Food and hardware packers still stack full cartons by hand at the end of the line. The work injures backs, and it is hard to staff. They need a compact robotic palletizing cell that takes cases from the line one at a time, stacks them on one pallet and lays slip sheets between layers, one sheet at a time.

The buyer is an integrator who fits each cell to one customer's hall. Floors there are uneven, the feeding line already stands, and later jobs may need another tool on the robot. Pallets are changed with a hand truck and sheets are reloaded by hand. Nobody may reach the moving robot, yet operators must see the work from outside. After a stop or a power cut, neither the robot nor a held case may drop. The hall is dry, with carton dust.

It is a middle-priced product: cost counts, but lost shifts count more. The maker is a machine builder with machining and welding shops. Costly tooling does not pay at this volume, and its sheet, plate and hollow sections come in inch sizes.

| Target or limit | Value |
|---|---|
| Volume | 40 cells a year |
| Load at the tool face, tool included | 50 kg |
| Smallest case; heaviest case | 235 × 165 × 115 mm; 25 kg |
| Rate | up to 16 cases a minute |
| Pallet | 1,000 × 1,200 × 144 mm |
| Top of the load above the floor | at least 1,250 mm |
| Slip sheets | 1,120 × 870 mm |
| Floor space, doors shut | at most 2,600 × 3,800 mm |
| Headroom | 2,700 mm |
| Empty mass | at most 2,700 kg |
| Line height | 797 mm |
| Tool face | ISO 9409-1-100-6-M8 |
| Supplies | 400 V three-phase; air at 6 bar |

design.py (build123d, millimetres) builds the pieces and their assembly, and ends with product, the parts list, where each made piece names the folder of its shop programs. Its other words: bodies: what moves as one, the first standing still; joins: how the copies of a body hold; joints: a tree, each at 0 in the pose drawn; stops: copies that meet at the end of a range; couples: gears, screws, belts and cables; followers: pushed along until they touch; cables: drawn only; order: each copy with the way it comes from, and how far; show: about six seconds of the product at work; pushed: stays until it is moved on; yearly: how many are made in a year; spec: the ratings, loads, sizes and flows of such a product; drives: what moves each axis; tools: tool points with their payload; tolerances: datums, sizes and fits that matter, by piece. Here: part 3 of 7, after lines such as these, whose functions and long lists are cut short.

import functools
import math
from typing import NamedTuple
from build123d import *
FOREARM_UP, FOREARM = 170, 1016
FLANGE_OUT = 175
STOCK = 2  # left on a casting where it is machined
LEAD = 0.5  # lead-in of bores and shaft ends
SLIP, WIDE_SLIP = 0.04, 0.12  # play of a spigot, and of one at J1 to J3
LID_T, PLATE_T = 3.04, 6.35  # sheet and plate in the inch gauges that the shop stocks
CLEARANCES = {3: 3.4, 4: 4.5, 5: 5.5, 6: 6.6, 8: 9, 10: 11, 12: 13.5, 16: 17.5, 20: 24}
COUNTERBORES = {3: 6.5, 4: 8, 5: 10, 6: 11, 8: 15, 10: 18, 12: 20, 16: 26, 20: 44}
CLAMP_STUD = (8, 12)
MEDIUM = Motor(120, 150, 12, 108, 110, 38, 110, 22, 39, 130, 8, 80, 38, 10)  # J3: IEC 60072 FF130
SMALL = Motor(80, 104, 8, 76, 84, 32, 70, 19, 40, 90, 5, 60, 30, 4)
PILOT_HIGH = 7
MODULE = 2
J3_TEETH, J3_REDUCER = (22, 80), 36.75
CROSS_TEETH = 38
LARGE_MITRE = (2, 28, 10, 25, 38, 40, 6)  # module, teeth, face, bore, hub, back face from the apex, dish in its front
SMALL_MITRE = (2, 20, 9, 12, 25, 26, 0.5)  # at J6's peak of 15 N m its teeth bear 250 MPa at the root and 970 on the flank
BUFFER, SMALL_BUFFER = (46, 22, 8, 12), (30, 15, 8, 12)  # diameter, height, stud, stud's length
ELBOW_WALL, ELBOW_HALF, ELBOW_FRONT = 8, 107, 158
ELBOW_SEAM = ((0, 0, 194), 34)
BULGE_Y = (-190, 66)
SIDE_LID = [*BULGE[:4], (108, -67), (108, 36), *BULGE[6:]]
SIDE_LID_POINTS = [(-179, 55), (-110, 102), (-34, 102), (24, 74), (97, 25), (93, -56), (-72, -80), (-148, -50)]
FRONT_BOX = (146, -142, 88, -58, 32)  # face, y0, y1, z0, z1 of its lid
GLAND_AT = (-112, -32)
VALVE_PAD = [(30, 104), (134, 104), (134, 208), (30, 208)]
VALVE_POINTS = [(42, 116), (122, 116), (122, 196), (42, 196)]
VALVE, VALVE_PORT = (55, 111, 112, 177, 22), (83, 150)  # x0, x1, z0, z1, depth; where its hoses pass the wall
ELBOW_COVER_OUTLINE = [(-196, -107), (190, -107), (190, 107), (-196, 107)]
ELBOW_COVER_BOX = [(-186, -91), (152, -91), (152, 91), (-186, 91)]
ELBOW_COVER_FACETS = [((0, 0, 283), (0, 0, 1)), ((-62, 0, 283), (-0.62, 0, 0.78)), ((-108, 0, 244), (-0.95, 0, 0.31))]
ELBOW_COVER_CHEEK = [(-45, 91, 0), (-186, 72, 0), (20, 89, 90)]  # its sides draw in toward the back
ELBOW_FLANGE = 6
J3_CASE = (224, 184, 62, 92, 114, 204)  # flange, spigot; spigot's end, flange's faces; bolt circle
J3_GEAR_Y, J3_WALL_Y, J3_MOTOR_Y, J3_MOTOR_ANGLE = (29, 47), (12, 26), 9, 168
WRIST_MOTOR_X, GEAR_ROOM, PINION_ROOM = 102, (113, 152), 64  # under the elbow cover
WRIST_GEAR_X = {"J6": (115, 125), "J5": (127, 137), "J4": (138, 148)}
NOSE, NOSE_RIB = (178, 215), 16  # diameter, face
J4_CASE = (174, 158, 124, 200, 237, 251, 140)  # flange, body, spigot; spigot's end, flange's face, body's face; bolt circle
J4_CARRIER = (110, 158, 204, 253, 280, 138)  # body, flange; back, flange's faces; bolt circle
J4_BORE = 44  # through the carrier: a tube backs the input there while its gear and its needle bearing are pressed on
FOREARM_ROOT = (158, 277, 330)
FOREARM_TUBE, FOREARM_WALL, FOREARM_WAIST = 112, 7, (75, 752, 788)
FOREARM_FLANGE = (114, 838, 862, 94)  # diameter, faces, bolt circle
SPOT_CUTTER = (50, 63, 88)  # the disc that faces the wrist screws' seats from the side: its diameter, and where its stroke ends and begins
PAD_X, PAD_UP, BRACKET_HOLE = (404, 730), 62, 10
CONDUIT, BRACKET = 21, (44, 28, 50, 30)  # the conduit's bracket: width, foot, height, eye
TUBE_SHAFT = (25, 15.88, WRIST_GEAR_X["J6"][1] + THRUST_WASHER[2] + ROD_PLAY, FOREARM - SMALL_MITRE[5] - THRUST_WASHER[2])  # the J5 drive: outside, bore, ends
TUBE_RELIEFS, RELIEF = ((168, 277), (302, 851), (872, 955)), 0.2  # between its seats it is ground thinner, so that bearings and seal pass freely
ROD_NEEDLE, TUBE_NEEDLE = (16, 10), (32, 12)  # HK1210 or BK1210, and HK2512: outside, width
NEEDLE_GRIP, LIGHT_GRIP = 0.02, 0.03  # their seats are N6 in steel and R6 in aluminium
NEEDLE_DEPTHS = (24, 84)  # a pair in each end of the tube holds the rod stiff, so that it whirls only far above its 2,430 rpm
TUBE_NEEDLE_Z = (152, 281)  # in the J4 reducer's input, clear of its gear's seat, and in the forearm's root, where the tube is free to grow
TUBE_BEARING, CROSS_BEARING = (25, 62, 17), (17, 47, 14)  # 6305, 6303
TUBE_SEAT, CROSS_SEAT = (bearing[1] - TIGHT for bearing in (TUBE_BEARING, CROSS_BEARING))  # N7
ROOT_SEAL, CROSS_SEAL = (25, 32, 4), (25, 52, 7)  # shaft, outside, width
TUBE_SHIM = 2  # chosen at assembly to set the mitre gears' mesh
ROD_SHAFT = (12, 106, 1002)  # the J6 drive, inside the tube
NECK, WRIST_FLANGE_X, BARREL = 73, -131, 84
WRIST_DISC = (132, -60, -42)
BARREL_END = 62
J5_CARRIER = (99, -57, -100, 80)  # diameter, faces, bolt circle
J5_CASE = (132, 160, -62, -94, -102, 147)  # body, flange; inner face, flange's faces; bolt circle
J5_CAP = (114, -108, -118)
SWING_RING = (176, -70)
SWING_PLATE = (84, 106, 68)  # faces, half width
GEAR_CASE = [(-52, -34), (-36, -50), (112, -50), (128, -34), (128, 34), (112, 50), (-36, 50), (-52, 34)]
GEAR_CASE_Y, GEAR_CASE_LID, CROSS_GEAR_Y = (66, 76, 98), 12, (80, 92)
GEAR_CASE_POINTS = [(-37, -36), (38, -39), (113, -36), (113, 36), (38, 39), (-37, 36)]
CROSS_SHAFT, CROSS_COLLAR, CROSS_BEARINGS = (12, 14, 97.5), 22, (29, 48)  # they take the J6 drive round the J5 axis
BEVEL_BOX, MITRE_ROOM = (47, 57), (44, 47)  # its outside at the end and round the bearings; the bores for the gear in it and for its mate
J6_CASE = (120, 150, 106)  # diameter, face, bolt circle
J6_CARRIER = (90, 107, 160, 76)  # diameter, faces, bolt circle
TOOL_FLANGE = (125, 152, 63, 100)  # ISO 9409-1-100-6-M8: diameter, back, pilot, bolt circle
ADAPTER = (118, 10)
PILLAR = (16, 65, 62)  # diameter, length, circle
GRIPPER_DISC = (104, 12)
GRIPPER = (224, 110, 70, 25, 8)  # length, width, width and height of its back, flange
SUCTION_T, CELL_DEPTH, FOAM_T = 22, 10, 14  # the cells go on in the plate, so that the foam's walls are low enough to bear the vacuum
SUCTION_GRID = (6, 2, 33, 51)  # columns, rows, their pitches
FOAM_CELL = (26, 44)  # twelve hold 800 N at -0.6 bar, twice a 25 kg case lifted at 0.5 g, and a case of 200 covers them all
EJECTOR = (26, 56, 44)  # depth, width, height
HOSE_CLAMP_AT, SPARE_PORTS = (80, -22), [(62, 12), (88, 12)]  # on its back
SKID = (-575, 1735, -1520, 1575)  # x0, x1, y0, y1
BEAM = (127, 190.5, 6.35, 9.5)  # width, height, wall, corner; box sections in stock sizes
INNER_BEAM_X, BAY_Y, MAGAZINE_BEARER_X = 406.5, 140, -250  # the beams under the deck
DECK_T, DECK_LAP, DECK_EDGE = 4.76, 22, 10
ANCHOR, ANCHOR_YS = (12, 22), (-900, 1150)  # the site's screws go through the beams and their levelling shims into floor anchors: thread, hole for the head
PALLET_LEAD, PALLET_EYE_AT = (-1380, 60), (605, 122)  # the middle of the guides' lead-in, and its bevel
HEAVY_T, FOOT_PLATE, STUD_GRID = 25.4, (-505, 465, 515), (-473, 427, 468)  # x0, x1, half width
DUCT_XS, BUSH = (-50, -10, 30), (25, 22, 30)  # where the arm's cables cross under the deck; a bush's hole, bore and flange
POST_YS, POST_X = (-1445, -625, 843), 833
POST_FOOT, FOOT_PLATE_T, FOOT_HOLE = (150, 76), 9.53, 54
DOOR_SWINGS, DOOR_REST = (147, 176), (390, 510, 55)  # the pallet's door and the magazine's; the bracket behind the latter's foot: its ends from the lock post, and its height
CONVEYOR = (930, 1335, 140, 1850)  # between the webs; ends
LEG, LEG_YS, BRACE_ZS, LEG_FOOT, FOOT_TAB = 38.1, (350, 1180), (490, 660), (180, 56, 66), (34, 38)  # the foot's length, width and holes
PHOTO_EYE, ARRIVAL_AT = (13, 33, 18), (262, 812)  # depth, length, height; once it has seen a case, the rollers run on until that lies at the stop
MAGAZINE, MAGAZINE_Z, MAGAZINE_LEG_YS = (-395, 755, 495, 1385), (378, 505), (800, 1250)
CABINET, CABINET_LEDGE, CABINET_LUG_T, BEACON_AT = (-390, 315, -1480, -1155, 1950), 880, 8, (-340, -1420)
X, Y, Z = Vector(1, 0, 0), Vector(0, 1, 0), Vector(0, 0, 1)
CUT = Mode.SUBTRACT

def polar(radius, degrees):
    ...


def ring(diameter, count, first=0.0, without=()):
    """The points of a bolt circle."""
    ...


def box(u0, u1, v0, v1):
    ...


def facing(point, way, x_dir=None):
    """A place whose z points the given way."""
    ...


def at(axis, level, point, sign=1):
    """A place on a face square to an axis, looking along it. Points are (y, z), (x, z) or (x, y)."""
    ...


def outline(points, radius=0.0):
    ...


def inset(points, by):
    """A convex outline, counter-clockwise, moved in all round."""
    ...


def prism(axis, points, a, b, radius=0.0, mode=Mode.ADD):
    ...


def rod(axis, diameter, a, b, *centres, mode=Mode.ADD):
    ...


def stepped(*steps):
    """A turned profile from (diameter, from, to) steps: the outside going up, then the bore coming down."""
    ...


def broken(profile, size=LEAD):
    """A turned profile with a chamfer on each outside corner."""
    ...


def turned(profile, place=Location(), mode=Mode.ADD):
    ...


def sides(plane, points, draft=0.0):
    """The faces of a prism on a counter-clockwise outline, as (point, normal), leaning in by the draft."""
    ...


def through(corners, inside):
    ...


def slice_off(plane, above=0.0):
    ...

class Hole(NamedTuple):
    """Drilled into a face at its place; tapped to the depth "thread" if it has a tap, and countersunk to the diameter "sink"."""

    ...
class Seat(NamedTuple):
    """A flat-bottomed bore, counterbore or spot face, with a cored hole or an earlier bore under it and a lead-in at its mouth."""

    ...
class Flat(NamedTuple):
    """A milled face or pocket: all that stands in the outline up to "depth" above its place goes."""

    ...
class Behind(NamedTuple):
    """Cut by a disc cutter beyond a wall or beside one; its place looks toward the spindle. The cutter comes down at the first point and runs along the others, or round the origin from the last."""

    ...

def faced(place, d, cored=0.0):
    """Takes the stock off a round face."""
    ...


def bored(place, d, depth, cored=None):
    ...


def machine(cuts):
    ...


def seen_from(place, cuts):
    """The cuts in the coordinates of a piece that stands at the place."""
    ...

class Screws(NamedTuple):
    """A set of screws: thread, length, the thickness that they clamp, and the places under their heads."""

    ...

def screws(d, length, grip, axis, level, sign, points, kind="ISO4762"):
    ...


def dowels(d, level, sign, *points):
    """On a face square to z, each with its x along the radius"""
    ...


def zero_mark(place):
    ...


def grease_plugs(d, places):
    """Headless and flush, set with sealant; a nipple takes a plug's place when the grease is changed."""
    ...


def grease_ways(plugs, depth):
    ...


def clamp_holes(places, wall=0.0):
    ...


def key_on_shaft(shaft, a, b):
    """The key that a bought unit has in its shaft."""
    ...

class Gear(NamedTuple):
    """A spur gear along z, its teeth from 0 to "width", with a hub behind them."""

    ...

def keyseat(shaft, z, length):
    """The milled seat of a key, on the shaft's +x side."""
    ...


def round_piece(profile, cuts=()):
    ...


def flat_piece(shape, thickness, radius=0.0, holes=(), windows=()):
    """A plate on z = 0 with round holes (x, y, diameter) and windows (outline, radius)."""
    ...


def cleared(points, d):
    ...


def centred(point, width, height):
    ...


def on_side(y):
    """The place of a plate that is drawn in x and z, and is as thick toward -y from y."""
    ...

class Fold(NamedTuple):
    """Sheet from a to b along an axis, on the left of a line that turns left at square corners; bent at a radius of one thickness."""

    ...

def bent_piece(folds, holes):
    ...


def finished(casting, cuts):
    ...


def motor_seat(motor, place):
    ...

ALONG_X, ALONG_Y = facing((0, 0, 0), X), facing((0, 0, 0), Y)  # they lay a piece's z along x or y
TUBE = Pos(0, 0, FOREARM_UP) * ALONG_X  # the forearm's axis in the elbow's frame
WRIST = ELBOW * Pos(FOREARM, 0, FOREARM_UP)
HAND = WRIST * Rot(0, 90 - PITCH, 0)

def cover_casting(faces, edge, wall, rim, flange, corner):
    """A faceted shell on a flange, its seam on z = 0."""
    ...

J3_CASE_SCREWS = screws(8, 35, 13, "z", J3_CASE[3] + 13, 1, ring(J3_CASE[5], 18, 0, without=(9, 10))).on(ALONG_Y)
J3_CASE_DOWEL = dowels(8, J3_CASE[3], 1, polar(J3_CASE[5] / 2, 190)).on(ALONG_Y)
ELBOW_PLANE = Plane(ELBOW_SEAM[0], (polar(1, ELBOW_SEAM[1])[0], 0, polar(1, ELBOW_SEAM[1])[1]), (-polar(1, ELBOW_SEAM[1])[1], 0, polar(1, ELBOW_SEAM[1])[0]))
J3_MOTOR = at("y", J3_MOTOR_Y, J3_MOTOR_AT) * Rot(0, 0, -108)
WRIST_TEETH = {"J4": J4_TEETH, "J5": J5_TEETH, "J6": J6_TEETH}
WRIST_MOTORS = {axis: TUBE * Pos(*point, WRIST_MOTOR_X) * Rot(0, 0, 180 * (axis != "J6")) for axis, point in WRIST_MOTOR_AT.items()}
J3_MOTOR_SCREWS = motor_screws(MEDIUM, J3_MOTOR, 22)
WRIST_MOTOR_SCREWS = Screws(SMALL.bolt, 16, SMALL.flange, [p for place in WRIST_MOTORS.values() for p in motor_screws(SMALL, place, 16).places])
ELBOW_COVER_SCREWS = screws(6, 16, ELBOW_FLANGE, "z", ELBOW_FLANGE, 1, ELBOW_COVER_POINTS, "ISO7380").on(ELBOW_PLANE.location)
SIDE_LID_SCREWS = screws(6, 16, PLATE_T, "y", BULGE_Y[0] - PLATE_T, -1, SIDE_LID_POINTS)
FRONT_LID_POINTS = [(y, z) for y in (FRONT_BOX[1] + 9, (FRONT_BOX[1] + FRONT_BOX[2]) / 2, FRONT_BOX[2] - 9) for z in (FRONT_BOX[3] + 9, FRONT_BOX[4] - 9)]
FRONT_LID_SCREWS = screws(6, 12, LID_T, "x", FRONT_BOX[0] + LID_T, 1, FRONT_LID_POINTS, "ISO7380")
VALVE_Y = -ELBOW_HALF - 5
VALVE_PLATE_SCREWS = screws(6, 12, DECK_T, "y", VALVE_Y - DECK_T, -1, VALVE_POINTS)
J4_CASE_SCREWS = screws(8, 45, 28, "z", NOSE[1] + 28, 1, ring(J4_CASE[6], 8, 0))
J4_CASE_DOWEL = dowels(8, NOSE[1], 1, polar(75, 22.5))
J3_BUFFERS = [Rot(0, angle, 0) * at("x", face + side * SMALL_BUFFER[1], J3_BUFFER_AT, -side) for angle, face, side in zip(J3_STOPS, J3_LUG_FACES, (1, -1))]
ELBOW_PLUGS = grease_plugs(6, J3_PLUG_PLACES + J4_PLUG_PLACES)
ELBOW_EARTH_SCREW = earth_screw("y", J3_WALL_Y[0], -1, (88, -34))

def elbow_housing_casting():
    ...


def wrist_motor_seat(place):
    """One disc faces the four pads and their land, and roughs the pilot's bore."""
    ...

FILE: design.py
ELBOW_CUTS = [
    faced(at("y", J3_CASE[3], (0, 0)), J3_CASE[0] + 5, J3_CASE[1] - 2 * STOCK),
    bored(at("y", J3_CASE[3], (0, 0)), J3_CASE[1], J3_CASE[3] - J3_CASE[2] + 3),
    Seat(at("y", J3_WALL_Y[1] + 1, (0, 0)), 72, 10, 68),
    *J3_CASE_SCREWS.tapped(),
    Flat(at("y", BULGE_Y[0], (0, 0), -1), box(-240, 150, -150, 160)),
    Flat(at("y", VALVE_Y, (0, 0), -1), inset(VALVE_PAD, -7), radius=10),
    *motor_seat(MEDIUM, J3_MOTOR),
    Seat(J3_MOTOR * Rot(180, 0, 0), MEDIUM.pilot, PILOT_HIGH + 0.5),
    Seat(J3_MOTOR * Pos(0, 0, PILOT_HIGH + 0.5) * Rot(180, 0, 0), MODULE * (J3_TEETH[0] + 3), 11.5),
    *J3_MOTOR_SCREWS.tapped(),
    *SIDE_LID_SCREWS.tapped(),
    *VALVE_PLATE_SCREWS.tapped(13),
    Hole(at("y", VALVE_Y, VALVE_PORT, -1), 25, 15),
    faced(TUBE * Pos(0, 0, NOSE[1]), NOSE[0] + 4, 112),
    bored(TUBE * Pos(0, 0, NOSE[1]), J4_CASE[2], NOSE[1] - J4_CASE[3] + 2, 112),
    *J4_CASE_SCREWS.on(TUBE).tapped(),
    Flat(at("x", FRONT_BOX[0], (0, 0)), box(-175, 115, -85, 38), radius=10),
    *FRONT_LID_SCREWS.tapped(),
    Flat(ELBOW_PLANE.location, inset(ELBOW_COVER_OUTLINE, -45)),
    *ELBOW_COVER_SCREWS.tapped(),
    *[cut for place in WRIST_MOTORS.values() for cut in wrist_motor_seat(place * Rot(180, 0, 0))],
    *WRIST_MOTOR_SCREWS.tapped(),
    *grease_ways(ELBOW_PLUGS, 16),
    *ELBOW_EARTH_SCREW.tapped(),
    *Screws(*SMALL_BUFFER[2:], 0, J3_BUFFERS).tapped(),
    Hole(TUBE * Pos(0, 0, GEAR_ROOM[0]), ROD_NEEDLE[0] - LIGHT_GRIP, ROD_NEEDLE[1] + 2, reamed=True),
    *J3_CASE_DOWEL.tight(),
    *J4_CASE_DOWEL.on(TUBE).tight(),
    zero_mark(at("y", ELBOW_HALF, (0, 128))),
    zero_mark(TUBE * at("y", NOSE[0] / 2, (0, NOSE[1] - 8))),
]


def make_elbow_housing():
    return finished(elbow_housing_casting(), ELBOW_CUTS)


def elbow_cover_casting():
    facets = [(ELBOW_PLANE.to_local_coords(Vector(spot)), Vector(normal).rotate(Axis.Y, ELBOW_SEAM[1])) for spot, normal in ELBOW_COVER_FACETS]
    facets += [through([(u, side * v, w) for u, v, w in ELBOW_COVER_CHEEK], (0, 0, 10)) for side in (-1, 1)]
    return cover_casting(sides(Plane.XY, ELBOW_COVER_BOX, 1) + facets, 4, 4.5, ELBOW_COVER_OUTLINE, ELBOW_FLANGE, 7)


ELBOW_COVER_CUTS = [Flat(Rot(180, 0, 0), inset(ELBOW_COVER_OUTLINE, -45)), *seen_from(ELBOW_PLANE.location, ELBOW_COVER_SCREWS.clear())]


def make_elbow_cover():
    return finished(elbow_cover_casting(), ELBOW_COVER_CUTS)


def make_side_lid():
    return flat_piece(SIDE_LID, PLATE_T, 8, cleared(SIDE_LID_POINTS, 6))


def make_front_lid():
    return flat_piece(box(*FRONT_BOX[1:]), LID_T, 6, [*cleared(FRONT_LID_POINTS, 6), (*GLAND_AT, 20.3)])


VALVE_SCREW_POINTS = [(VALVE[0] + 7, VALVE[2] + 7), (VALVE[1] - 7, VALVE[3] - 7)]
VALVE_SCREWS = screws(4, 20, VALVE[4] - 6, "y", VALVE_Y - DECK_T - VALVE[4] + 6, -1, VALVE_SCREW_POINTS)
VALVE_PLATE_CUTS = seen_from(on_side(VALVE_Y), VALVE_SCREWS.tapped(DECK_T))


def valve_plate_blank():
    return flat_piece(VALVE_PAD, DECK_T, 6, [*cleared(VALVE_POINTS, 6), (*VALVE_PORT, 25)])


def make_valve_plate():
    return finished(valve_plate_blank(), VALVE_PLATE_CUTS)


def make_valve():
    """Its ports and its plug face the wall; two silencers stand out."""
    x0, x1, z0, z1, depth = VALVE
    foot = VALVE_Y - DECK_T
    with BuildPart() as valve:
        prism("y", box(x0, x1, z0, z1), foot - depth, foot, 2)
        prism("y", box(x0 + 11, x1 - 1, z0 - 27, z0), foot - depth + 2, foot - 1, 2)  # the coil
        rod("x", 14, x0 - 22, x0, (foot - 14, z1 - 10))
        rod("x", 14, x1, x1 + 22, (foot - 14, z1 - 24))
        machine(VALVE_SCREWS.clear(6))
    return valve.part


# The wrist's pinions go on hot and are drawn home by the thread in the shaft's end, so that no force passes the motor's bearings
WRIST_PINIONS = {axis: Gear(MODULE, WRIST_TEETH[axis][0], b - a, SMALL.shaft, 34, a - WRIST_MOTOR_X - 8) for axis, (a, b) in WRIST_GEAR_X.items()}
WRIST_WHEELS = {axis: Gear(MODULE, WRIST_TEETH[axis][1], b - a, bore) for (axis, (a, b)), bore in zip(WRIST_GEAR_X.items(), (ROD_SHAFT[0], TUBE_SHAFT[0], 40))}


def make_j4_pinion():
    return WRIST_PINIONS["J4"].part()


def make_j5_pinion():
    return WRIST_PINIONS["J5"].part()


def make_j6_pinion():
    return WRIST_PINIONS["J6"].part()


def make_j4_gear():
    return WRIST_WHEELS["J4"].part()


def make_j5_gear():
    return WRIST_WHEELS["J5"].part()


def make_j6_gear():
    return WRIST_WHEELS["J6"].part()


# ================================================================ J4 and forearm, along z
FOREARM_SCREWS = screws(8, 65, FOREARM_ROOT[2] - FOREARM_ROOT[1], "z", FOREARM_ROOT[2], 1, ring(J4_CARRIER[5], 8, 22.5))
WRIST_SCREWS = screws(10, 40, FOREARM_FLANGE[2] - FOREARM_FLANGE[1], "z", FOREARM_FLANGE[1], -1, ring(FOREARM_FLANGE[3], 4, 45))
BRACKET_SCREWS = screws(6, 12, LID_T, "y", PAD_UP + LID_T, 1, [(way * BRACKET_HOLE, PAD_X[0]) for way in (-1, 1)], "ISO7380")
CONDUIT_CLAMP_AT = facing((0, PAD_UP, PAD_X[1]), Y, Z)
J4_CARRIER_DOWEL, WRIST_DOWELS = dowels(8, FOREARM_ROOT[1], -1, (56, 0)), dowels(10, FOREARM_FLANGE[2], 1, *ring(FOREARM_FLANGE[3], 2))
J4_CARRIER_HOLES = FOREARM_SCREWS.tapped()


def make_j4_reducer_case():
    flange, body, spigot, end, step, face, _ = J4_CASE
    return round_piece(broken(stepped((spigot - SLIP, end, NOSE[1]), (flange, NOSE[1], step), (body, step, face), (J4_CARRIER[0] + 1, face, end))), J4_CASE_SCREWS.clear(8) + J4_CASE_DOWEL.mating())


def make_j4_reducer_carrier():
    body, flange, back, under, end, _ = J4_CARRIER
    access = [Hole(p * Pos(0, 0, 40), COUNTERBORES[J4_CASE_SCREWS.d], 32) for p in J4_CASE_SCREWS.places]
    return round_piece(broken(stepped((body, back, under), (flange, under, FOREARM_ROOT[1]), (90 - SLIP, FOREARM_ROOT[1], end), (J4_BORE, end, 235.2), (53, 235.2, 224.8), (44.1, 224.8, back))), J4_CARRIER_HOLES + access + J4_CARRIER_DOWEL.mating())


def make_j4_reducer_input():
    a, b = WRIST_GEAR_X["J4"]
    with BuildPart() as sleeve:
        turned(stepped((40, a, b), (44, b, 225), (52, 225, 235), (0, 235, a)))
        key_on_shaft(40, a, b)
        rod("z", TUBE_SHAFT[0] + 2, a, 235, mode=CUT)
        rod("z", TUBE_NEEDLE[0] - NEEDLE_GRIP, a, TUBE_NEEDLE_Z[0] + TUBE_NEEDLE[1], mode=CUT)
        rod("z", TUBE_NEEDLE[0] + 2 * RELIEF, a, TUBE_NEEDLE_Z[0] - 1, mode=CUT)
    return sleeve.part


def forearm_casting():
    root, back, front = FOREARM_ROOT
    waist, start, end = FOREARM_WAIST
    flange, under, face, _ = FOREARM_FLANGE
    r, inside = FOREARM_TUBE / 2, FOREARM_TUBE / 2 - FOREARM_WALL
    with BuildPart() as tube:
        outside = [(root / 2, back - STOCK), (root / 2, back + 32), (root / 2 - 1.5, back + 33), (root / 2, back + 34), (root / 2, front), (r + 3, front), (r, front + 8), (r, start), (waist / 2, end), (waist / 2, under - STOCK), (flange / 2, under - STOCK), (flange / 2, face + STOCK)]
        bore = [(29, face + STOCK), (29, end - 4), (inside, start - 6), (inside, front + 10), (17, back + 34), (14, back + 24), (14, back - STOCK)]
        turned(outside + bore)
        with PolarLocations(0, 4):  # ribs between the wrist screws' pockets
            add(Solid.extrude(on_side(9) * outline([(waist / 2 - 4, end), (r - 3, start - 4), (r - 1, start), (r - 2, under + 1), (waist / 2 - 4, under + 1)]), -Y * 18))
        for z in PAD_X:
            prism("y", box(-19, 19, z - 11, z + 11), inside + 1, PAD_UP, 9)
    return tube.part


ROOT_SEAL_Z = TUBE_NEEDLE_Z[1] + TUBE_NEEDLE[1] + 1 + ROOT_SEAL[2]
FOREARM_CUTS = [
    faced(at("z", FOREARM_ROOT[1], (0, 0), -1), FOREARM_ROOT[0] + 4, 28),
    bored(at("z", FOREARM_ROOT[1], (0, 0), -1), 90, TUBE_NEEDLE_Z[1] - FOREARM_ROOT[1], 28),
    bored(at("z", TUBE_NEEDLE_Z[1], (0, 0), -1), TUBE_NEEDLE[0] - LIGHT_GRIP, ROOT_SEAL_Z - TUBE_NEEDLE_Z[1], 28),
    Seat(at("z", ROOT_SEAL_Z, (0, 0), -1), 29.5, 6, 28),
    *[Hole(p * Pos(0, 0, -FOREARM_SCREWS.grip) * Rot(180, 0, 0), CLEARANCES[8], FOREARM_SCREWS.grip + 1) for p in FOREARM_SCREWS.places],
    faced(Pos(0, 0, FOREARM_FLANGE[2]), FOREARM_FLANGE[0] + 4, 58),
    bored(Pos(0, 0, FOREARM_FLANGE[2]), TUBE_SEAT, 9),
    *[Hole(p * Pos(0, 0, -WRIST_SCREWS.grip) * Rot(180, 0, 0), CLEARANCES[10], WRIST_SCREWS.grip + 1) for p in WRIST_SCREWS.places],
    *[Behind(Pos(0, 0, FOREARM_FLANGE[1]) * Rot(0, 0, 45 + 90 * k), SPOT_CUTTER[0], [(SPOT_CUTTER[2], 0), (SPOT_CUTTER[1], 0)]) for k in range(4)],
    *BRACKET_SCREWS.tapped(14),
    *clamp_holes([CONDUIT_CLAMP_AT], 14),
    *J4_CARRIER_DOWEL.tight(),
    *WRIST_DOWELS.tight(),
    zero_mark(at("y", FOREARM_ROOT[0] / 2, (0, FOREARM_ROOT[1] + 8))),
]


def make_forearm():
    return finished(forearm_casting(), FOREARM_CUTS)


BRACKET_FOLDS = [Fold("x", [(10 - BRACKET[1], BRACKET[2]), (10 - BRACKET[1], 0), (10, 0)], -BRACKET[0] / 2, BRACKET[0] / 2)]
BRACKET_AT, BRACKET_EYE = at("y", PAD_UP, (0, PAD_X[0])) * Rot(0, 0, 180), at("y", 10 - BRACKET[1], (0, BRACKET[3]), -1)  # the conduit slides in a bush
BRACKET_HOLES = [Hole(BRACKET_EYE, BUSH[0], LID_T + 1), *[Hole(Pos(way * BRACKET_HOLE, 0, LID_T), CLEARANCES[6], LID_T + 1) for way in (-1, 1)]]


def make_conduit_bracket():
    return bent_piece(BRACKET_FOLDS, BRACKET_HOLES)


MITRE_KEY_Z = {"J5": FOREARM - LARGE_MITRE[5] + 6, "J6": FOREARM - SMALL_MITRE[5] + 6}
DRIVE_TUBE_CUTS = [keyseat(TUBE_SHAFT[0], z, 10) for z in (sum(WRIST_GEAR_X["J5"]) / 2, MITRE_KEY_Z["J5"])]
DRIVE_ROD_CUTS = [keyseat(ROD_SHAFT[0], z, 10) for z in (sum(WRIST_GEAR_X["J6"]) / 2, MITRE_KEY_Z["J6"])]


def tube_outside():
    """Its seats and the relief between them. The root's seal passes the end and the keyseat on a tapered fitting sleeve."""
    d, _, a, b = TUBE_SHAFT
    reliefs = [p for z0, z1 in TUBE_RELIEFS for p in ((d / 2, z0), (d / 2 - RELIEF, z0 + 2), (d / 2 - RELIEF, z1 - 2), (d / 2, z1))]
    return [(d / 2 - LEAD, a), (d / 2, a + LEAD), *reliefs, (d / 2, b - LEAD), (d / 2 - LEAD, b)]


def tube_bores():
    """The needle cups' seats and the wider bore before each, as (diameter, from, to) going down."""
    steps, start = [], 0
    for depth in NEEDLE_DEPTHS:
        steps += [(ROD_NEEDLE[0] + RELIEF, start, depth - ROD_NEEDLE[1] - 1), (ROD_NEEDLE[0] - NEEDLE_GRIP, depth - ROD_NEEDLE[1] - 1, depth)]
        start = depth
    _, bore, a, b = TUBE_SHAFT
    return [*[(d, b - u, b - v) for d, u, v in steps], (bore, b - start, a + start), *[(d, a + v, a + u) for d, u, v in steps[::-1]]]


def make_j5_drive_tube():
    return round_piece(tube_outside() + stepped(*tube_bores()), DRIVE_TUBE_CUTS)


TUBE_BEARING_Z = (FOREARM_FLANGE[2] - 9, FOREARM - LARGE_MITRE[5] - TUBE_SHIM - TUBE_BEARING[2])
TUBE_SPACER_PROFILE = broken(stepped((31, TUBE_BEARING_Z[0] + TUBE_BEARING[2], TUBE_BEARING_Z[1]), (TUBE_SHAFT[0] + 0.2, TUBE_BEARING_Z[1], TUBE_BEARING_Z[0] + TUBE_BEARING[2])))


def make_tube_spacer():
    """It passes the mitre gear's thrust on to the bearing that has a shoulder."""
    return round_piece(TUBE_SPACER_PROFILE)


ROD_PROFILE = broken(stepped(ROD_SHAFT, (0, ROD_SHAFT[2], ROD_SHAFT[1])), 0.3)


def make_j6_drive_rod():
    return round_piece(ROD_PROFILE, DRIVE_ROD_CUTS)


def make_end_bearing():
    """Its closed end, on z = 0, shuts the gear room."""
    outside, width = ROD_NEEDLE
    return round_piece(stepped((outside, 0, width), (ROD_SHAFT[0] + SLIP, width, 1.3), (0, 1.3, 0)))


# ================================================================ wrist
FOREARM_IN_WRIST = Pos(-FOREARM, 0, 0) * ALONG_X
J5_CARRIER_SCREWS = screws(8, 50, J5_CARRIER[1] - J5_CARRIER[2] - 8, "z", J5_CARRIER[2] + 8, -1, ring(J5_CARRIER[3], 8, 22.5))
J5_CASE_SCREWS = screws(6, 25, J5_CASE[3] - J5_CAP[1] - 3, "z", J5_CAP[1] + 3, -1, ring(J5_CASE[5], 12, 15), "ISO7380")

J6_CASE_SCREWS = screws(6, 45, J6_CASE[1] - 9 - SWING_PLATE[1], "z", J6_CASE[1] - 9, 1, ring(J6_CASE[2], 10, without=(0, 5)))
TOOL_FLANGE_SCREWS = screws(6, 20, 8, "z", J6_CARRIER[2] + 8, 1, ring(J6_CARRIER[3], 12, without=(0,)))
J5_CARRIER_DOWEL, J5_CASE_DOWEL = dowels(6, J5_CARRIER[1], -1, (J5_CARRIER[3] / 2, 0)), dowels(6, J5_CASE[3], -1, (J5_CASE[5] / 2, 0))
J6_CASE_DOWEL, J6_CARRIER_DOWEL = dowels(6, SWING_PLATE[1], 1, (-J6_CASE[2] / 2, 0)), dowels(6, J6_CARRIER[2], -1, (J6_CARRIER[3] / 2, 0))
GEAR_LID_SCREWS = screws(5, 16, GEAR_CASE_LID - 6, "y", GEAR_CASE_Y[2] + GEAR_CASE_LID - 6, 1, GEAR_CASE_POINTS)
CROSS_OFFSET = MODULE * CROSS_TEETH
# Each of the wrist's four grease rooms has an inlet and an outlet
WRIST_PLUGS = grease_plugs(6, [at("z", side * BARREL / 2, (0, 0), side) for side in (1, -1)])
SWING_PLUGS = grease_plugs(6, [at("z", GEAR_CASE[5][1], (CROSS_OFFSET - 10, sum(CROSS_GEAR_Y) / 2)), *[at("z", side * BEVEL_BOX[0] / 2, (CROSS_OFFSET, -8), side) for side in (1, -1)]])
CAP_PLUGS = grease_plugs(8, [at("z", J5_CAP[2], (x, 0), -1) for x in (0, J5_CARRIER[3] / 2)])
WRIST_CLAMP_AT = at("z", GEAR_CASE[1][1], (CROSS_OFFSET / 2, GEAR_CASE_Y[1] - 2), -1)
J6_CARRIER_HOLES = TOOL_FLANGE_SCREWS.tapped()


def wrist_housing_casting():
    disc, face, back = WRIST_DISC
    joint, flange = FOREARM_FLANGE[2] - FOREARM, FOREARM_FLANGE[0] / 2
    with BuildPart() as housing:
        turned([(0, joint - STOCK), (flange, joint - STOCK), (flange, WRIST_FLANGE_X - 2), (flange - 2, WRIST_FLANGE_X), (NECK / 2 + 4, WRIST_FLANGE_X), (NECK / 2, WRIST_FLANGE_X + 5), (NECK / 2, 0), (0, 0)], ALONG_X)
        turned([(0, face - STOCK), (disc / 2, face - STOCK), (disc / 2, back - 2), (disc / 2 - 4, back), (50, back + 3), (48, -28), (BARREL / 2, -20), (BARREL / 2, 30), (32, BARREL_END), (32, BARREL_END + STOCK), (0, BARREL_END + STOCK)], ALONG_Y)
        rod("x", 58, joint - 5, 0, mode=CUT)
        rod("x", 63, -40, 0, mode=CUT)
        rod("y", 58, face - 5, -30, mode=CUT)
        rod("y", 63, -38, 24, mode=CUT)
        rod("y", MITRE_ROOM[0] - 2 * STOCK, 0, 80, mode=CUT)
    return housing.part


WRIST_HOUSING_CUTS = [
    faced(at("x", FOREARM_FLANGE[2] - FOREARM, (0, 0), -1), FOREARM_FLANGE[0] + 4, 58),
    bored(at("x", FOREARM_FLANGE[2] - FOREARM, (0, 0), -1), TUBE_BEARING[1] + SLIP / 2, TUBE_BEARING_Z[1] - FOREARM_FLANGE[2]),  # H7: the tube's first bearing centres it on the forearm
    Seat(at("x", TUBE_BEARING_Z[1] - FOREARM, (0, 0), -1), TUBE_SEAT, TUBE_BEARING[2] + 4, TUBE_BEARING[1] - 2 * STOCK),  # it goes over the second one warm
    *WRIST_SCREWS.on(FOREARM_IN_WRIST).tapped(23),
    faced(at("y", WRIST_DISC[1], (0, 0), -1), WRIST_DISC[0] + 4, 58),
    bored(at("y", WRIST_DISC[1], (0, 0), -1), J5_CARRIER[0] + SLIP, J5_CARRIER[1] - WRIST_DISC[1], 58),
    bored(at("y", J5_CARRIER[1], (0, 0), -1), TUBE_SEAT, 22),
    *J5_CARRIER_SCREWS.on(ALONG_Y).tapped(),
    faced(at("y", BARREL_END, (0, 0)), 68, MITRE_ROOM[0] - 2 * STOCK),
    bored(at("y", BARREL_END, (0, 0)), CROSS_SEAT, BARREL_END - CROSS_BEARINGS[0], MITRE_ROOM[0] - 2 * STOCK),
    Seat(at("y", CROSS_BEARINGS[0], (0, 0)), MITRE_ROOM[0], 7, MITRE_ROOM[0] - 2 * STOCK),
]
WRIST_HOUSING_HOLES = [
    *grease_ways(WRIST_PLUGS, 14),
    *WRIST_DOWELS.on(FOREARM_IN_WRIST).mating(),
    *J5_CARRIER_DOWEL.on(ALONG_Y).tight(),
    zero_mark(at("z", WRIST_DISC[0] / 2, (0, WRIST_DISC[1] + 8))),
]


def make_wrist_housing():
    return finished(wrist_housing_casting(), WRIST_HOUSING_CUTS + WRIST_HOUSING_HOLES)


def make_j5_reducer_case():
    body, flange, inner, under, over, _ = J5_CASE
    shield = J5_CARRIER[2] - 0.5
    access = seen_from(HAND * ALONG_Y, [Hole(WRIST * ALONG_Y * p * Pos(0, 0, 11), COUNTERBORES[8], 3) for p in J5_CARRIER_SCREWS.places])
    return round_piece(broken(stepped((flange, over, under), (body - SLIP, under, inner), (J5_CARRIER[0] + 1, inner, shield), (25.1, shield, over))), J5_CASE_SCREWS.clear() + access + J5_CASE_DOWEL.mating())


def make_j5_reducer_carrier():
    d, face, back, _ = J5_CARRIER
    return round_piece(broken(stepped((d, back, face), (50, face, face - 1), (25.1, face - 1, back))), J5_CARRIER_SCREWS.clear(8) + J5_CARRIER_DOWEL.mating())


def make_j5_reducer_input():
    """Along z from the mitre gears' apex."""
    start = FOREARM - TUBE_SHAFT[3]
    return round_piece(broken(stepped((25, start, -J5_CASE[4]), (0, -J5_CASE[4], start))), [keyseat(25, FOREARM - MITRE_KEY_Z["J5"], 10)])


J5_CAP_PROFILE = broken([(0, J5_CAP[2]), (J5_CAP[0] / 2 - 4, J5_CAP[2]), (J5_CAP[0] / 2, J5_CAP[2] + 4), (J5_CAP[0] / 2, J5_CAP[1] - 4), (66, J5_CAP[1] - 4), (66, J5_CAP[1]), (J5_CASE[1] / 2, J5_CAP[1]), (J5_CASE[1] / 2, J5_CASE[4]), (52, J5_CASE[4]), (52, J5_CAP[1]), (0, J5_CAP[1])])
J5_CAP_CUTS = J5_CASE_SCREWS._replace(grip=3).clear(3) + CAP_PLUGS.tapped(J5_CAP[1] - J5_CAP[2])


def make_j5_cap():
    return round_piece(J5_CAP_PROFILE, J5_CAP_CUTS)


def swing_housing_casting():
    ring_d, ring_face = SWING_RING
    back, face, half = SWING_PLATE
    case_0, floor, case_1 = GEAR_CASE_Y
    lower = (CROSS_OFFSET, 0)
    with BuildPart() as housing:
        prism("y", [(back, -50), (back + 13, -half), (face + STOCK, -half), (face + STOCK, half), (back + 13, half), (back, 50)], ring_face - 1, case_0 + 1)
        rod("y", ring_d, J5_CASE[3] - STOCK, ring_face)
        prism("y", [(20, -ring_d / 2 + 2.5), (face + STOCK, -half), (face + STOCK, half), (20, ring_d / 2 - 2.5)], J5_CASE[3] - STOCK, ring_face)
        turned([(0, -22), (BEVEL_BOX[0] / 2, -22), (BEVEL_BOX[0] / 2, 2), (BEVEL_BOX[1] / 2, 22), (BEVEL_BOX[1] / 2, case_0 + 1), (0, case_0 + 1)], at("y", 0, lower))
        rod("x", MITRE_ROOM[1] + 9, back - 4, back + 1)
        prism("y", GEAR_CASE, case_0, case_1 + STOCK, 6)
        rod("y", J5_CASE[0] - 2 * STOCK, -110, ring_face + 1, mode=CUT)
        for centre in ((0, 0), lower):
            rod("y", 84, floor, 110, centre, mode=CUT)
        rod("y", CROSS_BEARING[1] + 1 - 2 * STOCK, case_0 - 1, 110, mode=CUT)
        rod("y", MITRE_ROOM[0] - 2 * STOCK, 16, 110, lower, mode=CUT)
        rod("y", 33.5, -17, 110, lower, mode=CUT)
        rod("x", 34, CROSS_OFFSET, 110, mode=CUT)
    return housing.part


SWING_HOUSING_CUTS = [
    Flat(at("y", J5_CASE[3], (0, 0), -1), box(-130, 140, -130, 130)),
    bored(at("y", J5_CASE[3], (0, 0), -1), J5_CASE[0], SWING_RING[1] - J5_CASE[3] + 1),
    *J5_CASE_SCREWS.on(ALONG_Y).tapped(),
    Flat(at("y", GEAR_CASE_Y[2], (0, 0)), box(-100, 170, -100, 100)),
    Seat(at("y", GEAR_CASE_Y[1] + 1, (0, 0)), CROSS_SEAL[1], CROSS_SEAL[2] + 1, CROSS_BEARING[1] + 1 - 2 * STOCK),
    Seat(at("y", GEAR_CASE_Y[1] - CROSS_SEAL[2], (0, 0)), CROSS_BEARING[1] + 1, 3.5, CROSS_BEARING[1] + 1 - 2 * STOCK),
    Seat(at("y", GEAR_CASE_Y[1] + 1, (CROSS_OFFSET, 0)), CROSS_SEAT, GEAR_CASE_Y[1] + 1 - CROSS_BEARINGS[0], MITRE_ROOM[0] - 2 * STOCK),
    Seat(at("y", CROSS_BEARINGS[0], (CROSS_OFFSET, 0)), MITRE_ROOM[0], CROSS_BEARINGS[0] - CROSS_SHAFT[1], 33.5),
    Seat(at("y", CROSS_SHAFT[1], (CROSS_OFFSET, 0)), MITRE_ROOM[0] - 6, 4, 33.5),
    *GEAR_LID_SCREWS.tapped(),
    Flat(at("x", SWING_PLATE[1], (0, 0)), box(-120, GEAR_CASE_Y[0], -95, 95), radius=10),
    bored(at("x", SWING_PLATE[1], (0, 0)), 96, 2.5, 34),
    Seat(at("x", SWING_PLATE[1] - 2.5, (0, 0)), MITRE_ROOM[1], SWING_PLATE[1] - SWING_PLATE[0] - 5.5, 34),
    *J6_CASE_SCREWS.on(ALONG_X).tapped(),
]
SWING_HOUSING_HOLES = [
    *SWING_PLUGS.tapped(10),
    *clamp_holes([WRIST_CLAMP_AT]),
    *J5_CASE_DOWEL.on(ALONG_Y).tight(),
    *J6_CASE_DOWEL.on(ALONG_X).tight(),
    zero_mark(at("z", SWING_RING[0] / 2, (0, SWING_RING[1] - 8))),
    zero_mark(at("z", SWING_PLATE[2], (SWING_PLATE[1] - 4.5, 0))),
]


def make_swing_housing():
    return finished(swing_housing_casting(), SWING_HOUSING_CUTS + SWING_HOUSING_HOLES)


GREASE_PLUG_AT = at("y", GEAR_CASE_Y[2] + GEAR_CASE_LID, (0, 0))
GREASE_PLUG = Screws(8, 10, 0, [GREASE_PLUG_AT], "ISO7380")


def gear_lid_casting():
    y = GEAR_CASE_Y[2]
    with BuildPart() as lid:
        prism("y", GEAR_CASE, y - STOCK, y + GEAR_CASE_LID, 6)
        chamfer(lid.faces().sort_by(Axis.Y)[-1].edges(), 3)
    return lid.part


GEAR_LID_CUTS = [Flat(at("y", GEAR_CASE_Y[2], (0, 0), -1), box(-100, 170, -100, 100)), *GEAR_LID_SCREWS.clear(6), *GREASE_PLUG.tapped(GEAR_CASE_LID)]


def make_gear_lid():
    return finished(gear_lid_casting(), GEAR_LID_CUTS)


CROSS_GEAR = Gear(MODULE, CROSS_TEETH, CROSS_GEAR_Y[1] - CROSS_GEAR_Y[0], CROSS_SHAFT[0], CROSS_SEAL[0], CROSS_GEAR_Y[0] - CROSS_BEARINGS[1] - CROSS_BEARING[2], sealed=True)
CROSS_SEATS = [(CROSS_SHAFT[0], CROSS_SHAFT[1], CROSS_BEARINGS[0]), *[(CROSS_BEARING[0], z, z + CROSS_BEARING[2]) for z in CROSS_BEARINGS], (CROSS_SHAFT[0], CROSS_BEARINGS[1] + CROSS_BEARING[2], CROSS_SHAFT[2])]
CROSS_KEY_Z = (FOREARM - MITRE_KEY_Z["J6"], 84)
CROSS_SHAFT_CUTS = [keyseat(CROSS_SHAFT[0], z, 10) for z in CROSS_KEY_Z]


def cross_shaft_profile(grinding=0.0):
    """A gear's seat at each end, and the two bearings against a collar."""
    seats = [(d + grinding, a, b) for d, a, b in CROSS_SEATS]
    return broken(stepped(*seats[:2], (CROSS_COLLAR, seats[1][2], seats[2][1]), *seats[2:], (0, CROSS_SHAFT[2], CROSS_SHAFT[1])), LEAD + grinding / 2)


def make_cross_gear():
    return CROSS_GEAR.part()


def make_cross_shaft():
    return round_piece(cross_shaft_profile(), CROSS_SHAFT_CUTS)


def make_cross_shim():
    return round_piece(stepped((18, SMALL_MITRE[5], CROSS_BEARINGS[0]), (12.1, CROSS_BEARINGS[0], SMALL_MITRE[5])))


def make_j6_reducer_case():
    d, end, _ = J6_CASE
    face = SWING_PLATE[1]
    return round_piece(broken(stepped((96 - SLIP, face - 2, face), (d, face, end), (J6_CARRIER[0] + 1, end, face - 2))), J6_CASE_SCREWS.clear(9) + J6_CASE_DOWEL.mating())


def make_j6_reducer_carrier():
    d, back, face, _ = J6_CARRIER
    return round_piece(broken(stepped((d, back, face), (0, face, 141), (24.1, 141, 131), (16.1, 131, back))), J6_CARRIER_HOLES + J6_CARRIER_DOWEL.mating())


def make_j6_reducer_input():
    """Along z from the mitre gears' apex."""
    with BuildPart() as shaft:
        turned(stepped((12, CROSS_SHAFT[1], SMALL_MITRE[5]), (16, SMALL_MITRE[5], 131.1 - CROSS_OFFSET), (24, 131.1 - CROSS_OFFSET, 140.9 - CROSS_OFFSET), (0, 140.9 - CROSS_OFFSET, CROSS_SHAFT[1])))
        key_on_shaft(12, CROSS_KEY_Z[0] - 5, CROSS_KEY_Z[0] + 5)
    return shaft.part


# ================================================================ tool flange and gripper, along z from the wrist centre
ADAPTER_Z = FLANGE_OUT + ADAPTER[1]
DISC_Z = ADAPTER_Z + PILLAR[1]
BACK_Z = DISC_Z + GRIPPER_DISC[1]
PLATE_Z = BACK_Z + GRIPPER[3] + GRIPPER[4]
FOAM_Z = PLATE_Z + SUCTION_T + FOAM_T
PILLAR_POINTS = ring(PILLAR[2], 4, 45)
ADAPTER_SCREWS = screws(8, 20, ADAPTER[1], "z", ADAPTER_Z, 1, ring(TOOL_FLANGE[3], 6), "ISO7380")
PILLAR_SCREWS = screws(8, 20, 5, "z", ADAPTER_Z - 5, -1, PILLAR_POINTS, "ISO7380")
GRIPPER_SCREWS = screws(8, 35, GRIPPER_DISC[1] + 6, "z", BACK_Z + 6, 1, PILLAR_POINTS)
SUCTION_SCREWS = screws(5, 14, GRIPPER[4], "z", PLATE_Z - GRIPPER[4], -1, [(x, y) for x in (-104, -54, 0, 54, 104) for y in (-46, 46)])
EJECTOR_SCREWS = screws(4, 35, EJECTOR[0], "x", GRIPPER[0] / 2 + EJECTOR[0], 1, [(-20, BACK_Z + 12), (20, BACK_Z + 12)])
TOOL_FLANGE_PROFILE = broken(stepped((TOOL_FLANGE[0], TOOL_FLANGE[1], FLANGE_OUT), (TOOL_FLANGE[2], FLANGE_OUT, FLANGE_OUT - 6), (30, FLANGE_OUT - 6, J6_CARRIER[2]), (J6_CARRIER[0] + SLIP, J6_CARRIER[2], TOOL_FLANGE[1])))
TOOL_DOWEL = dowels(8, FLANGE_OUT, 1, polar(TOOL_FLANGE[3] / 2, 30))._replace(proud=8)
TOOL_FLANGE_CUTS = [*TOOL_FLANGE_SCREWS.clear(7), *ADAPTER_SCREWS.tapped()]
TOOL_FLANGE_HOLES = [*TOOL_DOWEL.tight(), *J6_CARRIER_DOWEL.tight(), zero_mark(at("x", TOOL_FLANGE[0] / 2, (0, TOOL_FLANGE[1] + 4)))]
ADAPTER_PROFILE = broken(stepped((TOOL_FLANGE[2] - SLIP, FLANGE_OUT - 4, FLANGE_OUT), (ADAPTER[0], FLANGE_OUT, ADAPTER_Z), (24, ADAPTER_Z, FLANGE_OUT - 4)))
ADAPTER_CUTS = [*ADAPTER_SCREWS.clear(), *PILLAR_SCREWS.clear(10)]
ADAPTER_DOWEL_HOLE = Hole(TOOL_DOWEL.places[0] * Pos(0, 0, ADAPTER[1]), TOOL_DOWEL.d, ADAPTER[1] + 1, reamed=True)
PILLAR_PROFILE = broken(stepped((PILLAR[0], ADAPTER_Z, DISC_Z), (0, DISC_Z, ADAPTER_Z)))
PILLAR_CUTS = [hole._replace(place=Pos(*PILLAR_POINTS[0]).inverse() * hole.place) for s in (PILLAR_SCREWS, GRIPPER_SCREWS) for hole in s.tapped()[:1]]
DISC_PROFILE = broken(stepped((GRIPPER_DISC[0], DISC_Z, BACK_Z), (24, BACK_Z, DISC_Z)), 1)
DISC_CUTS = [Hole(Pos(*p, BACK_Z), CLEARANCES[8], GRIPPER_DISC[1] + 1) for p in PILLAR_POINTS]
SUCTION_POINTS = [((i - (SUCTION_GRID[0] - 1) / 2) * SUCTION_GRID[2], (j - (SUCTION_GRID[1] - 1) / 2) * SUCTION_GRID[3]) for i in range(SUCTION_GRID[0]) for j in range(SUCTION_GRID[1])]
GRIPPER_OUTLINE = box(-GRIPPER[0] / 2, GRIPPER[0] / 2, -GRIPPER[1] / 2, GRIPPER[1] / 2)
HOSE_CLAMP_PLACE = at("z", BACK_Z, HOSE_CLAMP_AT, -1)
GRIPPER_CUTS = [
    Flat(Pos(0, 0, BACK_Z + 6), box(-97, 97, -30.5, 30.5), GRIPPER[3] + GRIPPER[4], 8),  # the vacuum chamber
    *[Flat(at("z", BACK_Z + GRIPPER[3], (0, 0), -1), box(-135, 135, *sorted((side * GRIPPER[2] / 2, side * 80))), GRIPPER[3] + 1) for side in (-1, 1)],
    *GRIPPER_SCREWS._replace(grip=6).clear(),
    *SUCTION_SCREWS.clear(),
    *EJECTOR_SCREWS.tapped(),
    Hole(at("x", GRIPPER[0] / 2, (0, BACK_Z + 14)), 12, 17),
    *Screws(*CLAMP_STUD, 0, [HOSE_CLAMP_PLACE]).tapped(6),
    *[Seat(at("z", BACK_Z, p, -1), COUNTERBORES[6], 1.5) for p in SPARE_PORTS],
]
SUCTION_PLATE_CUTS = [
    *seen_from(Pos(0, 0, PLATE_Z), SUCTION_SCREWS.tapped()),
    *[Hole(at("z", 0, p, -1), 2, SUCTION_T - CELL_DEPTH + 1) for p in SUCTION_POINTS],  # they throttle uncovered cells
    *[Flat(Pos(*p, SUCTION_T - CELL_DEPTH), centred((0, 0), *FOAM_CELL), CELL_DEPTH, 5) for p in SUCTION_POINTS],
]


def make_tool_flange():
    return round_piece(TOOL_FLANGE_PROFILE, TOOL_FLANGE_CUTS + TOOL_FLANGE_HOLES)


def make_adapter():
    return round_piece(ADAPTER_PROFILE, [*ADAPTER_CUTS, ADAPTER_DOWEL_HOLE])


def make_pillar():
    return round_piece(PILLAR_PROFILE, PILLAR_CUTS)


def make_gripper_disc():
    return round_piece(DISC_PROFILE, DISC_CUTS)


def gripper_block():
    return Pos(0, 0, BACK_Z) * flat_piece(GRIPPER_OUTLINE, GRIPPER[3] + GRIPPER[4])


def make_gripper_body():
    return finished(gripper_block(), GRIPPER_CUTS)


def suction_block():
    return flat_piece(GRIPPER_OUTLINE, SUCTION_T)


def make_suction_plate():
    return finished(suction_block(), SUCTION_PLATE_CUTS)


def make_foam_pad():
    return flat_piece(GRIPPER_OUTLINE, FOAM_T, 2, windows=[(centred(p, *FOAM_CELL), 5) for p in SUCTION_POINTS])


def make_ejector():
    length, width, height = EJECTOR
    x, top = GRIPPER[0] / 2, BACK_Z + 24 - height
    with BuildPart() as ejector:
        prism("x", box(-width / 2, width / 2, top, top + height), x, x + length, 4)
        rod("z", 14, top - 10, top, (x + length / 2, 14))  # the air inlet
        rod("z", 20, top - 5, top, (x + length / 2, -12))  # the vacuum switch
        rod("y", 10, width / 2, width / 2 + 6, (x + length / 2, top + 10))  # the inlet for blowing off
        machine(EJECTOR_SCREWS.clear())
    return ejector.part


# ================================================================ skid: each beam lies about its own middle, in the cell's directions
REAR_X, RIGHT_X, NEAR_Y, FAR_Y = (edge + way * BEAM[0] / 2 for edge, way in zip(SKID, (1, -1, 1, -1)))
DECK_Z, HALF_BEAM = BEAM[1], BEAM[0] / 2
DECK_TOP = DECK_Z + DECK_T
LEG_XS = (CONVEYOR[0] - LEG / 2, CONVEYOR[1] + LEG / 2)


class Tube(NamedTuple):
    """A sawn box section along an axis: its section (width, height, wall, corner), its length, where it stands and what is drilled in it."""

    axis: str
    section: tuple
    length: float
    places: list
    cuts: tuple = ()
    bevel: float = 0.0  # of the -y end

    def part(self):
        width, height, wall, corner = self.section
        ends = (-self.length / 2 - width * bool(self.bevel), self.length / 2)
        with BuildPart() as tube:
            prism(self.axis, centred((0, 0), width, height), *ends, corner)
            prism(self.axis, centred((0, 0), width - 2 * wall, height - 2 * wall), *ends, corner - wall, CUT)
            if self.bevel:
                slice_off(Plane((0, -self.length / 2, 0), z_dir=(*polar(1, self.bevel - 90), 0)))
            machine(self.cuts)
        return tube.part


def tube(axis, section, a, b, centres, holes=()):
    """Tubes from a to b at the given centres, drilled for those of the holes that begin on the first one."""
    places = [Pos(at(axis, (a + b) / 2, centre).position) for centre in centres]
    reach = list(section[:2])
    reach.insert("xyz".index(axis), b - a)
    cuts = [cut for cut in seen_from(places[0], holes) if all(abs(v) <= size / 2 + 0.01 for v, size in zip(cut.place.position, reach))]
    return Tube(axis, section, b - a, places, tuple(cuts))


def on_floor(x, y, turn, points):
    """Points that are drawn about a post or a leg, in the cell's x and y."""
    return [tuple((Pos(x, y) * Rot(0, 0, turn) * Pos(*p)).position)[:2] for p in points]


def corner_outline(play=0.0):
    half, reach = POST_FOOT[1] / 2 + play, POST_FOOT[0] - POST_FOOT[1] / 2 + play
    return [(-half, -half), (reach, -half), (reach, half), (half, half), (half, reach), (-half, reach)]


def eye_screws(place, length):
    return screws(3, length, PHOTO_EYE[0], "z", PHOTO_EYE[0], 1, ring(25.4, 2)).on(place)


def along_foot(centre, turn, distance):
    return [(centre[0] + u, centre[1] + v) for u, v in (polar(distance, turn + half) for half in (0, 180))]


SIDE_POSTS = [(x, y, 90) for x in (REAR_X, RIGHT_X) for y in POST_YS] + [(INNER_BEAM_X, POST_YS[0], 90), (POST_X, FAR_Y, 0)]  # x, y, the way of its foot
CORNER_POSTS = [(REAR_X, FAR_Y, -90), (RIGHT_X, FAR_Y, 180)]
CORNER_HOLES = [(FOOT_HOLE + 30, 0), (0, FOOT_HOLE + 30)]
POST_FOOT_POINTS = [p for x, y, turn in SIDE_POSTS for p in along_foot((x, y), turn, FOOT_HOLE)] + [p for post in CORNER_POSTS for p in on_floor(*post, CORNER_HOLES)]
CONVEYOR_LEGS = [(x, y) for x in LEG_XS for y in LEG_YS]
MAGAZINE_LEGS = [(x, y) for x in (MAGAZINE_BEARER_X, INNER_BEAM_X - 20) for y in MAGAZINE_LEG_YS]
LEG_POINTS = [[p for leg in legs for p in along_foot(leg, 90, LEG_FOOT[2])] for legs in (CONVEYOR_LEGS, MAGAZINE_LEGS)]
CONVEYOR_FOOT_SCREWS, MAGAZINE_FOOT_SCREWS = (screws(6, 20, PLATE_T + DECK_T, "z", DECK_TOP + PLATE_T, 1, points) for points in LEG_POINTS)
CABINET_FRONT_POINTS = [(x, SKID[2] + 20) for x in (CABINET[0] + 60, CABINET[1] - 60)]
CABINET_REAR_POINTS = [(x, CABINET[3] - 35) for x in (REAR_X + 20, INNER_BEAM_X - 20)]
POST_FOOT_SCREWS = screws(10, 30, FOOT_PLATE_T, "z", DECK_Z + FOOT_PLATE_T, 1, POST_FOOT_POINTS)
CABINET_SCREWS = screws(10, 35, CABINET_LUG_T + DECK_T, "z", DECK_TOP + CABINET_LUG_T, 1, CABINET_FRONT_POINTS + CABINET_REAR_POINTS)
RIVET_NUT_POINTS = POST_FOOT_POINTS + CABINET_FRONT_POINTS + CABINET_REAR_POINTS

REAR_LAP, FAR_LAP = REAR_X + HALF_BEAM - DECK_LAP, FAR_Y - HALF_BEAM + DECK_LAP
DECK_GAP_Y = FOOT_PLATE[2] + 3
REAR_EDGE, RIGHT_EDGE, NEAR_EDGE, FAR_EDGE = (edge + way * DECK_EDGE for edge, way in zip(SKID, (1, -1, 1, -1)))
DECKS = {
    "cabinet": box(REAR_EDGE, INNER_BEAM_X - 42, NEAR_EDGE, -DECK_GAP_Y),
    "magazine": box(REAR_EDGE, INNER_BEAM_X + 40, DECK_GAP_Y, FAR_EDGE),
    "conveyor": [(FOOT_PLATE[1] + 3, BAY_Y + 5), (RIGHT_EDGE, BAY_Y + 5), (RIGHT_EDGE, FAR_EDGE), (INNER_BEAM_X + 42, FAR_EDGE), (INNER_BEAM_X + 42, DECK_GAP_Y), (FOOT_PLATE[1] + 3, DECK_GAP_Y)],
}
FOOT_WINDOWS = [on_floor(*post, inset(centred((0, 0), *POST_FOOT), -2)) for post in SIDE_POSTS] + [on_floor(*post, corner_outline(2)) for post in CORNER_POSTS]
ANCHOR_POINTS = [(x, y) for x in (REAR_X, RIGHT_X) for y in ANCHOR_YS]
DOOR_REST_POINTS = [(POST_X - x, FAR_Y + 14) for x in (DOOR_REST[0] + 25, DOOR_REST[1] - 25)]
DOOR_REST_SCREWS = screws(6, 16, LID_T + DECK_T, "z", DECK_TOP + LID_T, 1, DOOR_REST_POINTS, "ISO7380")
PALLET_EYE = at("y", BAY_Y, PALLET_EYE_AT, -1)
PALLET_SENSOR_SCREWS = eye_screws(PALLET_EYE, 20)
